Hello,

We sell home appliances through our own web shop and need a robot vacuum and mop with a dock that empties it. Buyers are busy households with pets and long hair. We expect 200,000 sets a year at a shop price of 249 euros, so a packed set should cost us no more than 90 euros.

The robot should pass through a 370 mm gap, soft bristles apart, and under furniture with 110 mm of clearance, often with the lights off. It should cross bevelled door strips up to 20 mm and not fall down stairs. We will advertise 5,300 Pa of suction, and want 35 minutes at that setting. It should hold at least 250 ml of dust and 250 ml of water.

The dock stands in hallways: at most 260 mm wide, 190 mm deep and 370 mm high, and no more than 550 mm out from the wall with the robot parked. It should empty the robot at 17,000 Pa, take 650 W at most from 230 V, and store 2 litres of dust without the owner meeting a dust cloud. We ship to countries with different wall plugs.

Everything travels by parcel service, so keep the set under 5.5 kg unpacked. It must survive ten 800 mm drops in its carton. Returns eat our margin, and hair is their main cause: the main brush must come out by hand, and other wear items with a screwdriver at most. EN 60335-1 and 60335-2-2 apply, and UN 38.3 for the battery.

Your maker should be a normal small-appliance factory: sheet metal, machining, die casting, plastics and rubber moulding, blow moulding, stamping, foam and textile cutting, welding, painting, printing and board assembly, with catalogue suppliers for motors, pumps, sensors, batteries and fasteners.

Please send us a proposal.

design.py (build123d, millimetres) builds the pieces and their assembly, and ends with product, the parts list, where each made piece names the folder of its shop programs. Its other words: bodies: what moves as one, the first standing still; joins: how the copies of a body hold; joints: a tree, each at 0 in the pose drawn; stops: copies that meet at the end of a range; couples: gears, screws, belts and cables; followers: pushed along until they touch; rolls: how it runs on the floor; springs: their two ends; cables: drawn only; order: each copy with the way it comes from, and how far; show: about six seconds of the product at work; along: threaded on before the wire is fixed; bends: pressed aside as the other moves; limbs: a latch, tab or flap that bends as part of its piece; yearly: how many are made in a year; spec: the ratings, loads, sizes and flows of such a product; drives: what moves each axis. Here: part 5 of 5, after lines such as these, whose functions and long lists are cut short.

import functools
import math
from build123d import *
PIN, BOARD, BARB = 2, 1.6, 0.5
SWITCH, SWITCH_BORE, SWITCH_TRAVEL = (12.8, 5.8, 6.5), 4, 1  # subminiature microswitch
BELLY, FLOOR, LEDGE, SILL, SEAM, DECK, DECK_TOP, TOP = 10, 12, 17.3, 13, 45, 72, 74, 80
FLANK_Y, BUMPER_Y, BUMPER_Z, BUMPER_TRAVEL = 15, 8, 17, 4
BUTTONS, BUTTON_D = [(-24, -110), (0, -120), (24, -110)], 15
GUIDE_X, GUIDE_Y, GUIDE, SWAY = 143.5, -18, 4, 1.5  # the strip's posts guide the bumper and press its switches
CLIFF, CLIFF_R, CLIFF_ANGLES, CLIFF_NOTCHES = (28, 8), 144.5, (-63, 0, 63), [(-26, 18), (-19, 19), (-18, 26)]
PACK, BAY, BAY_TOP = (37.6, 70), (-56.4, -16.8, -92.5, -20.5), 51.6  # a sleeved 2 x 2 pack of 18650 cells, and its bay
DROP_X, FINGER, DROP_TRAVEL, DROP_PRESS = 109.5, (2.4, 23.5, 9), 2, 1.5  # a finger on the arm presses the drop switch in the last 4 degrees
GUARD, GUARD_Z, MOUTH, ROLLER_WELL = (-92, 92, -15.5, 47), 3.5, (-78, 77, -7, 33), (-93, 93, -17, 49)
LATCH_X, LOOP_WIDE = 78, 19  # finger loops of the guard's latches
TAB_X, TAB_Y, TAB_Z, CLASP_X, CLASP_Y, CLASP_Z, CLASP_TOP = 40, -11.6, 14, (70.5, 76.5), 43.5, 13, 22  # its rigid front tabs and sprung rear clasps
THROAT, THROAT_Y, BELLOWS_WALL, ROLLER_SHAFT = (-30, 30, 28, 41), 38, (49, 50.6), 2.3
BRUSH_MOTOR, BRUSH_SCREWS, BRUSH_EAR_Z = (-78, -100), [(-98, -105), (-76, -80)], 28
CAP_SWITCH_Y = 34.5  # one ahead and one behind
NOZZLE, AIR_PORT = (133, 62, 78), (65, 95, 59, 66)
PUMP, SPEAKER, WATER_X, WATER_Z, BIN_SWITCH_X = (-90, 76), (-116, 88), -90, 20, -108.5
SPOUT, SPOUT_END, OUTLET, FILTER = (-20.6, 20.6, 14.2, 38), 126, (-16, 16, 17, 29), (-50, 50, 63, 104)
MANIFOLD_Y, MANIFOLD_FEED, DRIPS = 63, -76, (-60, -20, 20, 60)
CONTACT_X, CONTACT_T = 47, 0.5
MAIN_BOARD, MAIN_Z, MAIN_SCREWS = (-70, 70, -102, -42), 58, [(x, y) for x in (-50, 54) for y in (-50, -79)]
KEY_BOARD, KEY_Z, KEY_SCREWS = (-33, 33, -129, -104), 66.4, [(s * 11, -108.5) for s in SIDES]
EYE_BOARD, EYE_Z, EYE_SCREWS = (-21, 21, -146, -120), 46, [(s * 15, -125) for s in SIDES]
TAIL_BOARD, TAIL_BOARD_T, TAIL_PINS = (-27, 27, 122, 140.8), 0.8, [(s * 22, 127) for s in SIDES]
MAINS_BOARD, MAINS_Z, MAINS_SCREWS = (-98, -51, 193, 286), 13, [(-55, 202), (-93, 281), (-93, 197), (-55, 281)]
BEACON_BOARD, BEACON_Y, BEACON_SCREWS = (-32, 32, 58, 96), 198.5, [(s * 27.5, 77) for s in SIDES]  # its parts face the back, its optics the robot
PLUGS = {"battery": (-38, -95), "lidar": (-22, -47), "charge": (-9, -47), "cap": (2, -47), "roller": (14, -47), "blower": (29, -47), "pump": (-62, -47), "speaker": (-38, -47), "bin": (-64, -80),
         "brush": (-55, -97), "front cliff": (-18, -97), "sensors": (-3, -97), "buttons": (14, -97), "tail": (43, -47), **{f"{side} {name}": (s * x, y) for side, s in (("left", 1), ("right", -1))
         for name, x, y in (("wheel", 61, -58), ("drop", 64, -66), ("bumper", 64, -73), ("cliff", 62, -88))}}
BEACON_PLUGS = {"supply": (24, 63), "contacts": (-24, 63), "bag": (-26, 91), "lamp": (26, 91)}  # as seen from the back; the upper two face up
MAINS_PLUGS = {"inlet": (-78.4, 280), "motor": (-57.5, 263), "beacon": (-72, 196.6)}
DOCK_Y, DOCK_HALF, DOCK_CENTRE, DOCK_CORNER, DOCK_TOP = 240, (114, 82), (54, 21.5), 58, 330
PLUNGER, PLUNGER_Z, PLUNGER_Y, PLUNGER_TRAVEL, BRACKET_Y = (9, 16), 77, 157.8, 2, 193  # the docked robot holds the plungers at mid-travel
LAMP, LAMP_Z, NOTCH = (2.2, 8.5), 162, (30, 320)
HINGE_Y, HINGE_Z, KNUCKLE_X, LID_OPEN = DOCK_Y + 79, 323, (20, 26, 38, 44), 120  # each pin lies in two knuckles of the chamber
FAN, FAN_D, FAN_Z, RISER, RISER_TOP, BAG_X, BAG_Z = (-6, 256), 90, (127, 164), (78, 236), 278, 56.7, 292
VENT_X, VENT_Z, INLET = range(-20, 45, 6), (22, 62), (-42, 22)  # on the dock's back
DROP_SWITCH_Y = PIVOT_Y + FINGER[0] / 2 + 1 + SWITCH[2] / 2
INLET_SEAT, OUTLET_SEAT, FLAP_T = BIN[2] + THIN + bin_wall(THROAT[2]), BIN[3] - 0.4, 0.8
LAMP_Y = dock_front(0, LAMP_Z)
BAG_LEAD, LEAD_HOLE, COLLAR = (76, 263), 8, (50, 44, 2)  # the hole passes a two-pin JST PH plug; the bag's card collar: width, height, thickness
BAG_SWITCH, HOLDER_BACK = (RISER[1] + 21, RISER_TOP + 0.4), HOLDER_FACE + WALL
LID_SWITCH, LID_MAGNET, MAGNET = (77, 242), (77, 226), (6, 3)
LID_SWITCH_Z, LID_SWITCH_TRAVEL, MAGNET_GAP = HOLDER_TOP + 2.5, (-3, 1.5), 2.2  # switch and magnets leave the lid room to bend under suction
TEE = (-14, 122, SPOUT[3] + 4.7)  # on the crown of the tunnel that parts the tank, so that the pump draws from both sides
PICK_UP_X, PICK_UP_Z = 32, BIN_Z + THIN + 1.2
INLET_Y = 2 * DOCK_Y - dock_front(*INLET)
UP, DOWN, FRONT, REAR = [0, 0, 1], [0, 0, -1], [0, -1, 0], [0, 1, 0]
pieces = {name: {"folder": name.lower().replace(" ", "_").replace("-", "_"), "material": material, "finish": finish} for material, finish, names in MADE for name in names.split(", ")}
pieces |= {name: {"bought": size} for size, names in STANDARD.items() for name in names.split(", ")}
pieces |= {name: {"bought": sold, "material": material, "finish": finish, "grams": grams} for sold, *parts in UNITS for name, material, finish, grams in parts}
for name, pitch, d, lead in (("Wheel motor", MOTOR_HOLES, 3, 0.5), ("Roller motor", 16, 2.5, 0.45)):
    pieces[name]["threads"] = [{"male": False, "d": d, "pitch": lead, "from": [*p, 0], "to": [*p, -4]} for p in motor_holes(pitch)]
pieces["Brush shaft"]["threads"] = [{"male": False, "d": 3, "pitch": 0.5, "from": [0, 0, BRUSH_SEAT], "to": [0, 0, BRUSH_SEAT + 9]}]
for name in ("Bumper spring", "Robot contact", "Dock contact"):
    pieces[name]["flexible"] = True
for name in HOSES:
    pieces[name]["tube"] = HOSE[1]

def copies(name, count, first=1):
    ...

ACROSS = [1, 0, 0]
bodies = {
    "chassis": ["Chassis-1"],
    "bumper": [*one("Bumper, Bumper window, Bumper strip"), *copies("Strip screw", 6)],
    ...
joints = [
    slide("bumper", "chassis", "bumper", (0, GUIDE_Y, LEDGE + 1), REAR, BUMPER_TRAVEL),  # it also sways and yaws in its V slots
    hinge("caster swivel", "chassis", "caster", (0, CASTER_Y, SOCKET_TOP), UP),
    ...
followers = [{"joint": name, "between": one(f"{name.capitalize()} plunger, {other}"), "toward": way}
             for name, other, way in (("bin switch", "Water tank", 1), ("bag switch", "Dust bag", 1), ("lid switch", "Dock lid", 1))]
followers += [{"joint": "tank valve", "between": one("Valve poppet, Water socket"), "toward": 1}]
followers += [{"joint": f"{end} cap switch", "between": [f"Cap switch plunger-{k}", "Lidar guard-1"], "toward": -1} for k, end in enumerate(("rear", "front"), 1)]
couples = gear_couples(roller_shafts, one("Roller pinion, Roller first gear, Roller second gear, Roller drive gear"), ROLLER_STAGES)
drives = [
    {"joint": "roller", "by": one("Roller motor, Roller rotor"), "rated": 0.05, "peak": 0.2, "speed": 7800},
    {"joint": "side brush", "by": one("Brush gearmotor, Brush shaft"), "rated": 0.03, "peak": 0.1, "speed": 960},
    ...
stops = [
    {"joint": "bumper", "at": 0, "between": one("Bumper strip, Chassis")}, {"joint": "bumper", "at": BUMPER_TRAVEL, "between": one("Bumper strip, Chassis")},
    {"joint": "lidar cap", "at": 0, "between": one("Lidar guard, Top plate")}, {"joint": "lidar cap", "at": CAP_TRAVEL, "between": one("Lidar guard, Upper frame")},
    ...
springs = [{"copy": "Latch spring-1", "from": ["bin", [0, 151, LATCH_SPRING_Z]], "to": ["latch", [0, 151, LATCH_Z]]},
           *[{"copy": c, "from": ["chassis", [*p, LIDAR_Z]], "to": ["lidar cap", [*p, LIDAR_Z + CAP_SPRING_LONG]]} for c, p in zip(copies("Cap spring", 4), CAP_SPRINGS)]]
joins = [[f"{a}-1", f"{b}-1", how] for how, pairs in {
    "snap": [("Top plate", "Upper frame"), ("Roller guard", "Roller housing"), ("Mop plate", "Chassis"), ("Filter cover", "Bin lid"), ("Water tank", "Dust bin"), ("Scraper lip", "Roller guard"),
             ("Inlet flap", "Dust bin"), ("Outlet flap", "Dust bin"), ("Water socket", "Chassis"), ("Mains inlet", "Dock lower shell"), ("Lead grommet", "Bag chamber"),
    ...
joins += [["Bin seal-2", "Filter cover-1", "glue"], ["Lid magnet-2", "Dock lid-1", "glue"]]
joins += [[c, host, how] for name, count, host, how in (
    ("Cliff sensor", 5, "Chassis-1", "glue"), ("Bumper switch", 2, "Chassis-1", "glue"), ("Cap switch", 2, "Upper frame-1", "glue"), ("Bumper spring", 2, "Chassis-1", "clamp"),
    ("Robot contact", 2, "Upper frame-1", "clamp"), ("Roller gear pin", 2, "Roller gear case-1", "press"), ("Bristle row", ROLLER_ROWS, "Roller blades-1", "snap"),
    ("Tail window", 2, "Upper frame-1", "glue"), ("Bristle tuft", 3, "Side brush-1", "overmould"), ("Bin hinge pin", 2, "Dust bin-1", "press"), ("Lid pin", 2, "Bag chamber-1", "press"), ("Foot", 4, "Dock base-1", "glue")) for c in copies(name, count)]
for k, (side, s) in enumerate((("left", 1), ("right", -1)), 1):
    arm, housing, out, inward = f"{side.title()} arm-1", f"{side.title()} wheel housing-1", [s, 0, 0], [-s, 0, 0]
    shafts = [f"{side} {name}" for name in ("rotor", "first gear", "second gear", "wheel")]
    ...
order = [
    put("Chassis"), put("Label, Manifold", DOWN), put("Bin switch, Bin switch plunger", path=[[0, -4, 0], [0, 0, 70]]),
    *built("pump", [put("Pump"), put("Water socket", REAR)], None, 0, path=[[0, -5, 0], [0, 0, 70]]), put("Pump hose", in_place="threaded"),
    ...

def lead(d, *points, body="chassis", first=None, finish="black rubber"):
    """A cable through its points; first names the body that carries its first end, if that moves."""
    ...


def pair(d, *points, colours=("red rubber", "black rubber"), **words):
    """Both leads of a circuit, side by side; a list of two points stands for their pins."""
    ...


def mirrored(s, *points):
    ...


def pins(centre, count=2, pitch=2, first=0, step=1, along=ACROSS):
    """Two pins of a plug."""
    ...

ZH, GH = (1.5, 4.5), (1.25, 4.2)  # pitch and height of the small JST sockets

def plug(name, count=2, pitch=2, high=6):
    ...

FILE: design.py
def beacon_plug(name, *layout):
    x, z = BEACON_PLUGS[name]
    return pins((-x, BEACON_Y + BOARD + 2.4, z + 4) if z > PLUNGER_Z else (-x, BEACON_Y + BOARD + 6, z), *layout)


# Rails of the robot: 14.4 V from the battery through a 5 A fuse and a MOSFET main switch (3.2 A at most), 5 V 2 A from a step-down converter, 3.3 V 0.8 A
#   from a regulator. The power key closes the main switch and the processor holds it; switched off, the robot draws about 40 microamperes.
#   The 20 V 0.5 A of the rear contacts also feeds the 5 V converter, which wakes the processor, and a BQ24650 charges the pack to 16.8 V, even when it is flat.
# Wheels: a DRV8871 bridge each (limit 1.4 A; it brakes by shorting the motor), with two Hall inputs, by a six-core lead that loops at the arm's pivot.
# Roller, side brush, pump and lidar motor: a low-side MOSFET with a flyback diode each (shunts on roller and brush), by two-core leads.
# Blower: 14.4 V 2 A to its own driver, with PWM and speed lines. Lidar: switched 5 V and a serial line. Speaker: a PAM8302 amplifier.
# Inputs, each by its own plug: three front cliff sensors, two bumper switches, each with the rear cliff sensor of its side, two drop, the two cap switches in parallel, the bin switch, the sensor board, the tail board
#   and the button board. The power key, or a drop switch at the end of the wheel's travel, makes the processor cut all drives.
# Plugs of unlike pin-out differ in series or pin count: JST XH for battery, dock contacts and blower, PH for motors, lidar and front cliff sensors,
#   ZH for switches and the small boards, GH for the speaker.
# Dock: 230 V through a T5A fuse to a 24 V 0.9 A module of at least 85% efficiency, and through a 16 A relay and an inrush limiter to the blower. The beacon board finds the robot by
#   its 12 k across the contacts, then switches 20 V to them through a resettable fuse and a shunt; the robot asks for emptying by infrared.
#   The bag and lid switches lie in series with the relay's coil.
OVER = DECK_TOP + 2  # leads between the deck and the top plate
MAINS = ("brown rubber", "blue rubber")
cables = [
    *pair(1.8, pins((PLUGS["battery"][0], BAY[2] + 0.5, 22), 2, 2.5), (-38, -94.5, 28), (-38, -95.5, 38), pins((*PLUGS["battery"], MAIN_Z - 7), 5, 2.5, 1, 2)),
    *pair(1.4, (43, -24.5, 37.5), (40, -33, 42), (45, -37, 53), (45, -39.5, 62), (34, -40.7, 66), (22, -42, 70.5), plug("roller"), first="roller housing"),
    *pair(1.6, (86, 57, 24), (82, 52, 35), (78, 47, 52), (73, 34, 65), (66, 0, 68), (58, -36, 68.5), (50, -52, 69), (36, -53, 70.5), plug("blower", 4, 2.5)),
    *pair(1.1, (*PUMP, 50), (-87, 68, 62), (-80, 40, 66), (-74, -10, 66), (-68, -36, 68), plug("pump")),
    *pair(1.1, (-108, 82, 18), (-105, 74, 36), (-96, 60, 60), (-85, 36, 66), (-80, -14, 66), (-68, -41, 69), (-48, -44, 69.5), plug("speaker", 2, *GH)),
    *pair(1.1, (BIN_SWITCH_X, 106.5, 22), (-106, 98, 34), (-100, 84, 57), (-91, 62, 68), (-88, 30, 69), (-87, -30, 69), (-76, -74, 70), plug("bin", 2, *ZH)),
    *pair(1.1, (*BRUSH_MOTOR, 53), (-76, -101, 61), (-66, -101, 68), plug("brush")),
    *pair(1.2, (-8, -CLIFF_R, LEDGE + 8), (-14, -142, 34), (-24, -132, 43), (-26, -119, 55), (-23, -105, 62.5), plug("front cliff", 3)),
    *pair(1.4, pins((0, -125, EYE_Z + BOARD + 6), 6), (-5, -120, 58), (-13, -112, 60.5), (-11, -103, 63.5), plug("sensors", 6, *ZH)),
    *pair(1.2, pins((0, -108, KEY_Z - 6), 6), (3, -109, 55.5), (16, -110, 54), (23, -107, 59), (23, -101.5, 65.5), (22, -92, 70), (18, -85, 73), (13, -87, 75), (13, -94, 72), plug("buttons", 6, *ZH)),
    *pair(1, pins((0, TAIL_BOARD[2] - 0.5, DECK_TOP + 1.5), 5, 1), (3, 113, OVER), (22, 85, 75.2), (32, 58, 75.2), (42, 36, 75.2), (43, 0, 75.2), (43, -36, 75.2), (43, -44, 74.5), (43, -47, 70), plug("tail", 5, *ZH)),
    *pair(1.2, (-20, -22.4, 63), (-19, -30, 67), (-19, -35, 74), (-19, -42, OVER), (-20, -49.5, 75), (-23, -52, 70), plug("lidar", 5)),
    *pair(1, (6.4, -CAP_SWITCH_Y, 61), (11, -34, 66), (13, -35.5, 74), (11, -42, OVER), (2, -49, OVER), (-5, -52, 73.5), (-4, -51, 68), plug("cap", 2, *ZH)),
    *pair(1, (6.4, CAP_SWITCH_Y, 61), (14, 32.5, 60), (24, 24.5, 58.5), (34, 22, 58.5), (34.5, 0, 58.5), (34, -22, 58.5), (24, -24.5, 58.5), (14, -32.5, 59.5), (6.4, -CAP_SWITCH_Y, 60)),
    *pair(2.4, (INLET[0] - 4, INLET_Y - 16, INLET[1]), (-49, 296, 25), (-62, 288, 35), (-71, 279, 35), pins((*MAINS_PLUGS["inlet"], MAINS_Z + 11), 2, 7.92), body="dock", colours=MAINS),
    *pair(2.2, pins((*MAINS_PLUGS["motor"], MAINS_Z + 11), 2, 7.92, along=REAR), (-58, 264, 44), (-50, 290, 56), (-33, 304, 58), (-22, 297, 58), (-24, 286, 60), (-34, 274, 64), (-40, 262, 72), body="dock", colours=MAINS),
    *pair(1.4, pins((*MAINS_PLUGS["beacon"], MAINS_Z + 7.6), 3), (-72, 198, 42), (-56, 207, 56), (-36, 212, 62), (-26, 211, 63), beacon_plug("supply", 3), body="dock"),
    *pair(1, (0, LAMP_Y + 12.6, LAMP_Z), (-3, 181, 157), (-10, 188, 140), (-22, 199, 120), (-26, 202.5, 106), beacon_plug("lamp"), body="dock"),
    *pair(1, (HOLDER_BACK + 6.5, BAG_SWITCH[0] + 2, 282), (74, 263.5, 277), (*BAG_LEAD, 255), *[(*BAG_LEAD, z) for z in (185, 174, 166, 158)], (72, 268, 130), (64, 272, 90), (56, 268, 62),
          (50, 250, 54), (48, 230, 66), (44, 214, 100), (36, 205, 114), (27, 202.5, 108), beacon_plug("bag"), body="dock"),
    *pair(1, (LID_SWITCH[0], LID_SWITCH[1] + 6.4, LID_SWITCH_Z + 1.5), (75, 255, 315), (73, 260, 303), (HOLDER_BACK + 6.5, BAG_SWITCH[0], 283.5), body="dock"),
]
for side, s in (("left", 1), ("right", -1)):
    down = [(14, -51, OVER), (-4, -55, 75.3), (-11, -52, 70)] if s > 0 else [(-30, -52, OVER), (-18, -52, 72)]
    across = [(36, 210, 64), (27, 210, 63)] if s > 0 else [(-34, 209, 72), (0, 209.5, 72), (18, 211, 66)]
    cables += [
        *pair(1.8, *mirrored(s, (80, -61, 46), (80, -72, 50), (80, -75, 61), (72, -64, 69)), plug(f"{side} wheel", 6), first=f"{side} arm"),
        *pair(1.1, *mirrored(s, (DROP_X, DROP_SWITCH_Y + SWITCH[2] / 2, 66), (105, -33, 66.5), (95, -36, 67), (90, -52, 67), (78, -68, 69.5)), plug(f"{side} drop", 2, *ZH)),
        *pair(1.1, *mirrored(s, (GUIDE_X, -7, 32.1), (141, -14, 48), (139, -35, 59), (135, -55, 65), (124, -74, 67), (100, -81, 68), (74, -75, 69)), plug(f"{side} bumper", 4, *ZH)),
        *pair(1.1, *mirrored(s, (143.5, 31.5, BELLY + 8), (141, 24, 33), (137, 11, 47), (137, 0, 49), (141.5, -4.5, 43), (GUIDE_X, -5.2, 32.1))),  # the rear cliff sensor joins the bumper switch's lead
        *pair(1.1, *mirrored(s, (123.5, -76, LEDGE + 8), (119, -80, 39), (104, -85, 57), (80, -87, 68)), plug(f"{side} cliff", 3)),
        lead(1.4, *mirrored(s, (42, 140.2, OVER), (36, 110, OVER), (33, 85, OVER), (38, 58, OVER), (47, 30, OVER), (48, -10, OVER), (42, -39, OVER + 0.7)), *down, plug("charge", 2, 2.5)[s < 0],
             finish="red rubber" if s > 0 else "black rubber"),
        lead(1, *mirrored(s, (CONTACT_X, 164, 72.6), (CONTACT_X, 178, 72.4), (CONTACT_X, 186, 69), (CONTACT_X, 191, 67), (CONTACT_X, 197, 67), (45, 204, 67)), *across,
             beacon_plug("contacts")[s < 0], body="dock", first=f"{side} plunger"),
    ]

keys = [{"name": name, "of": "Button pad-1", "box": [[x - 7.3, y - 7.3, KEY_Z], [x + 7.3, y + 7.3, TOP + 1]], "at": [x, y + 7.3, DECK_TOP + 0.5], "axis": ACROSS, "range": [0, 3.6]}
        for name, (x, y) in zip(("spot key", "power key", "dock key"), BUTTONS)]
flaps = [{"name": name, "of": f"{name.capitalize()}-1", "box": [[x0 - 4, seat - 0.1, z0 - 2], [x1 + 4, seat + 3, z1 + lift]], "at": [0, seat + FLAP_T / 2, z1 + lift], "axis": ACROSS, "range": [0, swing]}
         for name, (x0, x1, z0, z1), seat, lift, swing in (("inlet flap", THROAT, INLET_SEAT, 2, 60), ("outlet flap", OUTLET, OUTLET_SEAT, 0.5, 70))]  # the suction opens them

clasps = [{"name": f"{side} clasp", "of": "Roller guard-1", "box": [[s * LATCH_X - LOOP_WIDE / 2 - 0.5, CLASP_Y - 3.7, GUARD_Z], [s * LATCH_X + LOOP_WIDE / 2 + 0.5, GUARD[3] + 8, CLASP_TOP + 1]],
           "at": [s * sum(CLASP_X) / 2, CLASP_Y - 2, CLASP_TOP - 1], "axis": [-1, 0, 0], "range": [0, 8]} for side, s in (("left", 1), ("right", -1))]

flows = [  # floor to bin; filter to the blower's nozzle; bin to the dock's bag; tank to the mop
    {"of": "air", "bar": 0.053, "in": [0, THROAT_Y, 34], "out": [0, 80, 34], "open": {"inlet flap": 60}, "bore": 8},
    {"of": "air", "bar": 0.053, "in": [58, 80, 63], "out": [NOZZLE[0] - 2, 70, 33], "bore": 5},
    {"of": "air", "bar": 0.17, "in": [0, 100, 23], "out": [BAG_X - 10, RISER[1], BAG_Z + 2], "open": {"outlet flap": 70}, "bore": 8},
    {"of": "water", "bar": 0.1, "in": [PICK_UP_X, TEE[1], PICK_UP_Z + 3], "out": [DRIPS[0], MANIFOLD_Y, BELLY - 2.5], "bore": 0.5},
]

product = {
    "name": "Robot vacuum and mop with auto-empty dock",
    "yearly": 200000,
    "pieces": pieces, "bodies": bodies, "joins": joins, "joints": joints, "couples": couples, "drives": drives, "stops": stops, "springs": springs,
    "followers": followers,
    "limbs": [*keys, *flaps, *clasps],
    "bends": [*[[c, "Bumper-1"] for c in copies("Bumper spring", 2)], ["Bellows-1", "Roller housing-1"], ["Bellows-1", "Dust bin-1"]],
    "rolls": {"along": FRONT, "wheels": [["left wheel", "Tyre-1"], ["right wheel", "Tyre-2"], ["caster roller", "Caster roller-1"]]},
    "cables": cables, "order": order,
    "show": [
        {"move": {"roll": 250, "dock": 250, "side brush": 720, "roller": 1440, "lidar": 1080, "blower": 3600}, "seconds": 2.5, "steady": True},
        {"move": {"bumper": BUMPER_TRAVEL}, "seconds": 0.3},
        {"move": {"roll": 0, "dock": 0, "bumper": 0, "side brush": 1440, "roller": 2880, "lidar": 2160, "blower": 7200}, "seconds": 2.5, "steady": True},
        {"move": {"dock blower": 3600}, "seconds": 0.7},
        {"move": {"dock lid": LID_OPEN}, "seconds": 1},
    ],
    "spec": {"grams": 4650, "size": [None, None, DOCK_TOP], "volts": 230, "watts": 650, "flows": flows},
}
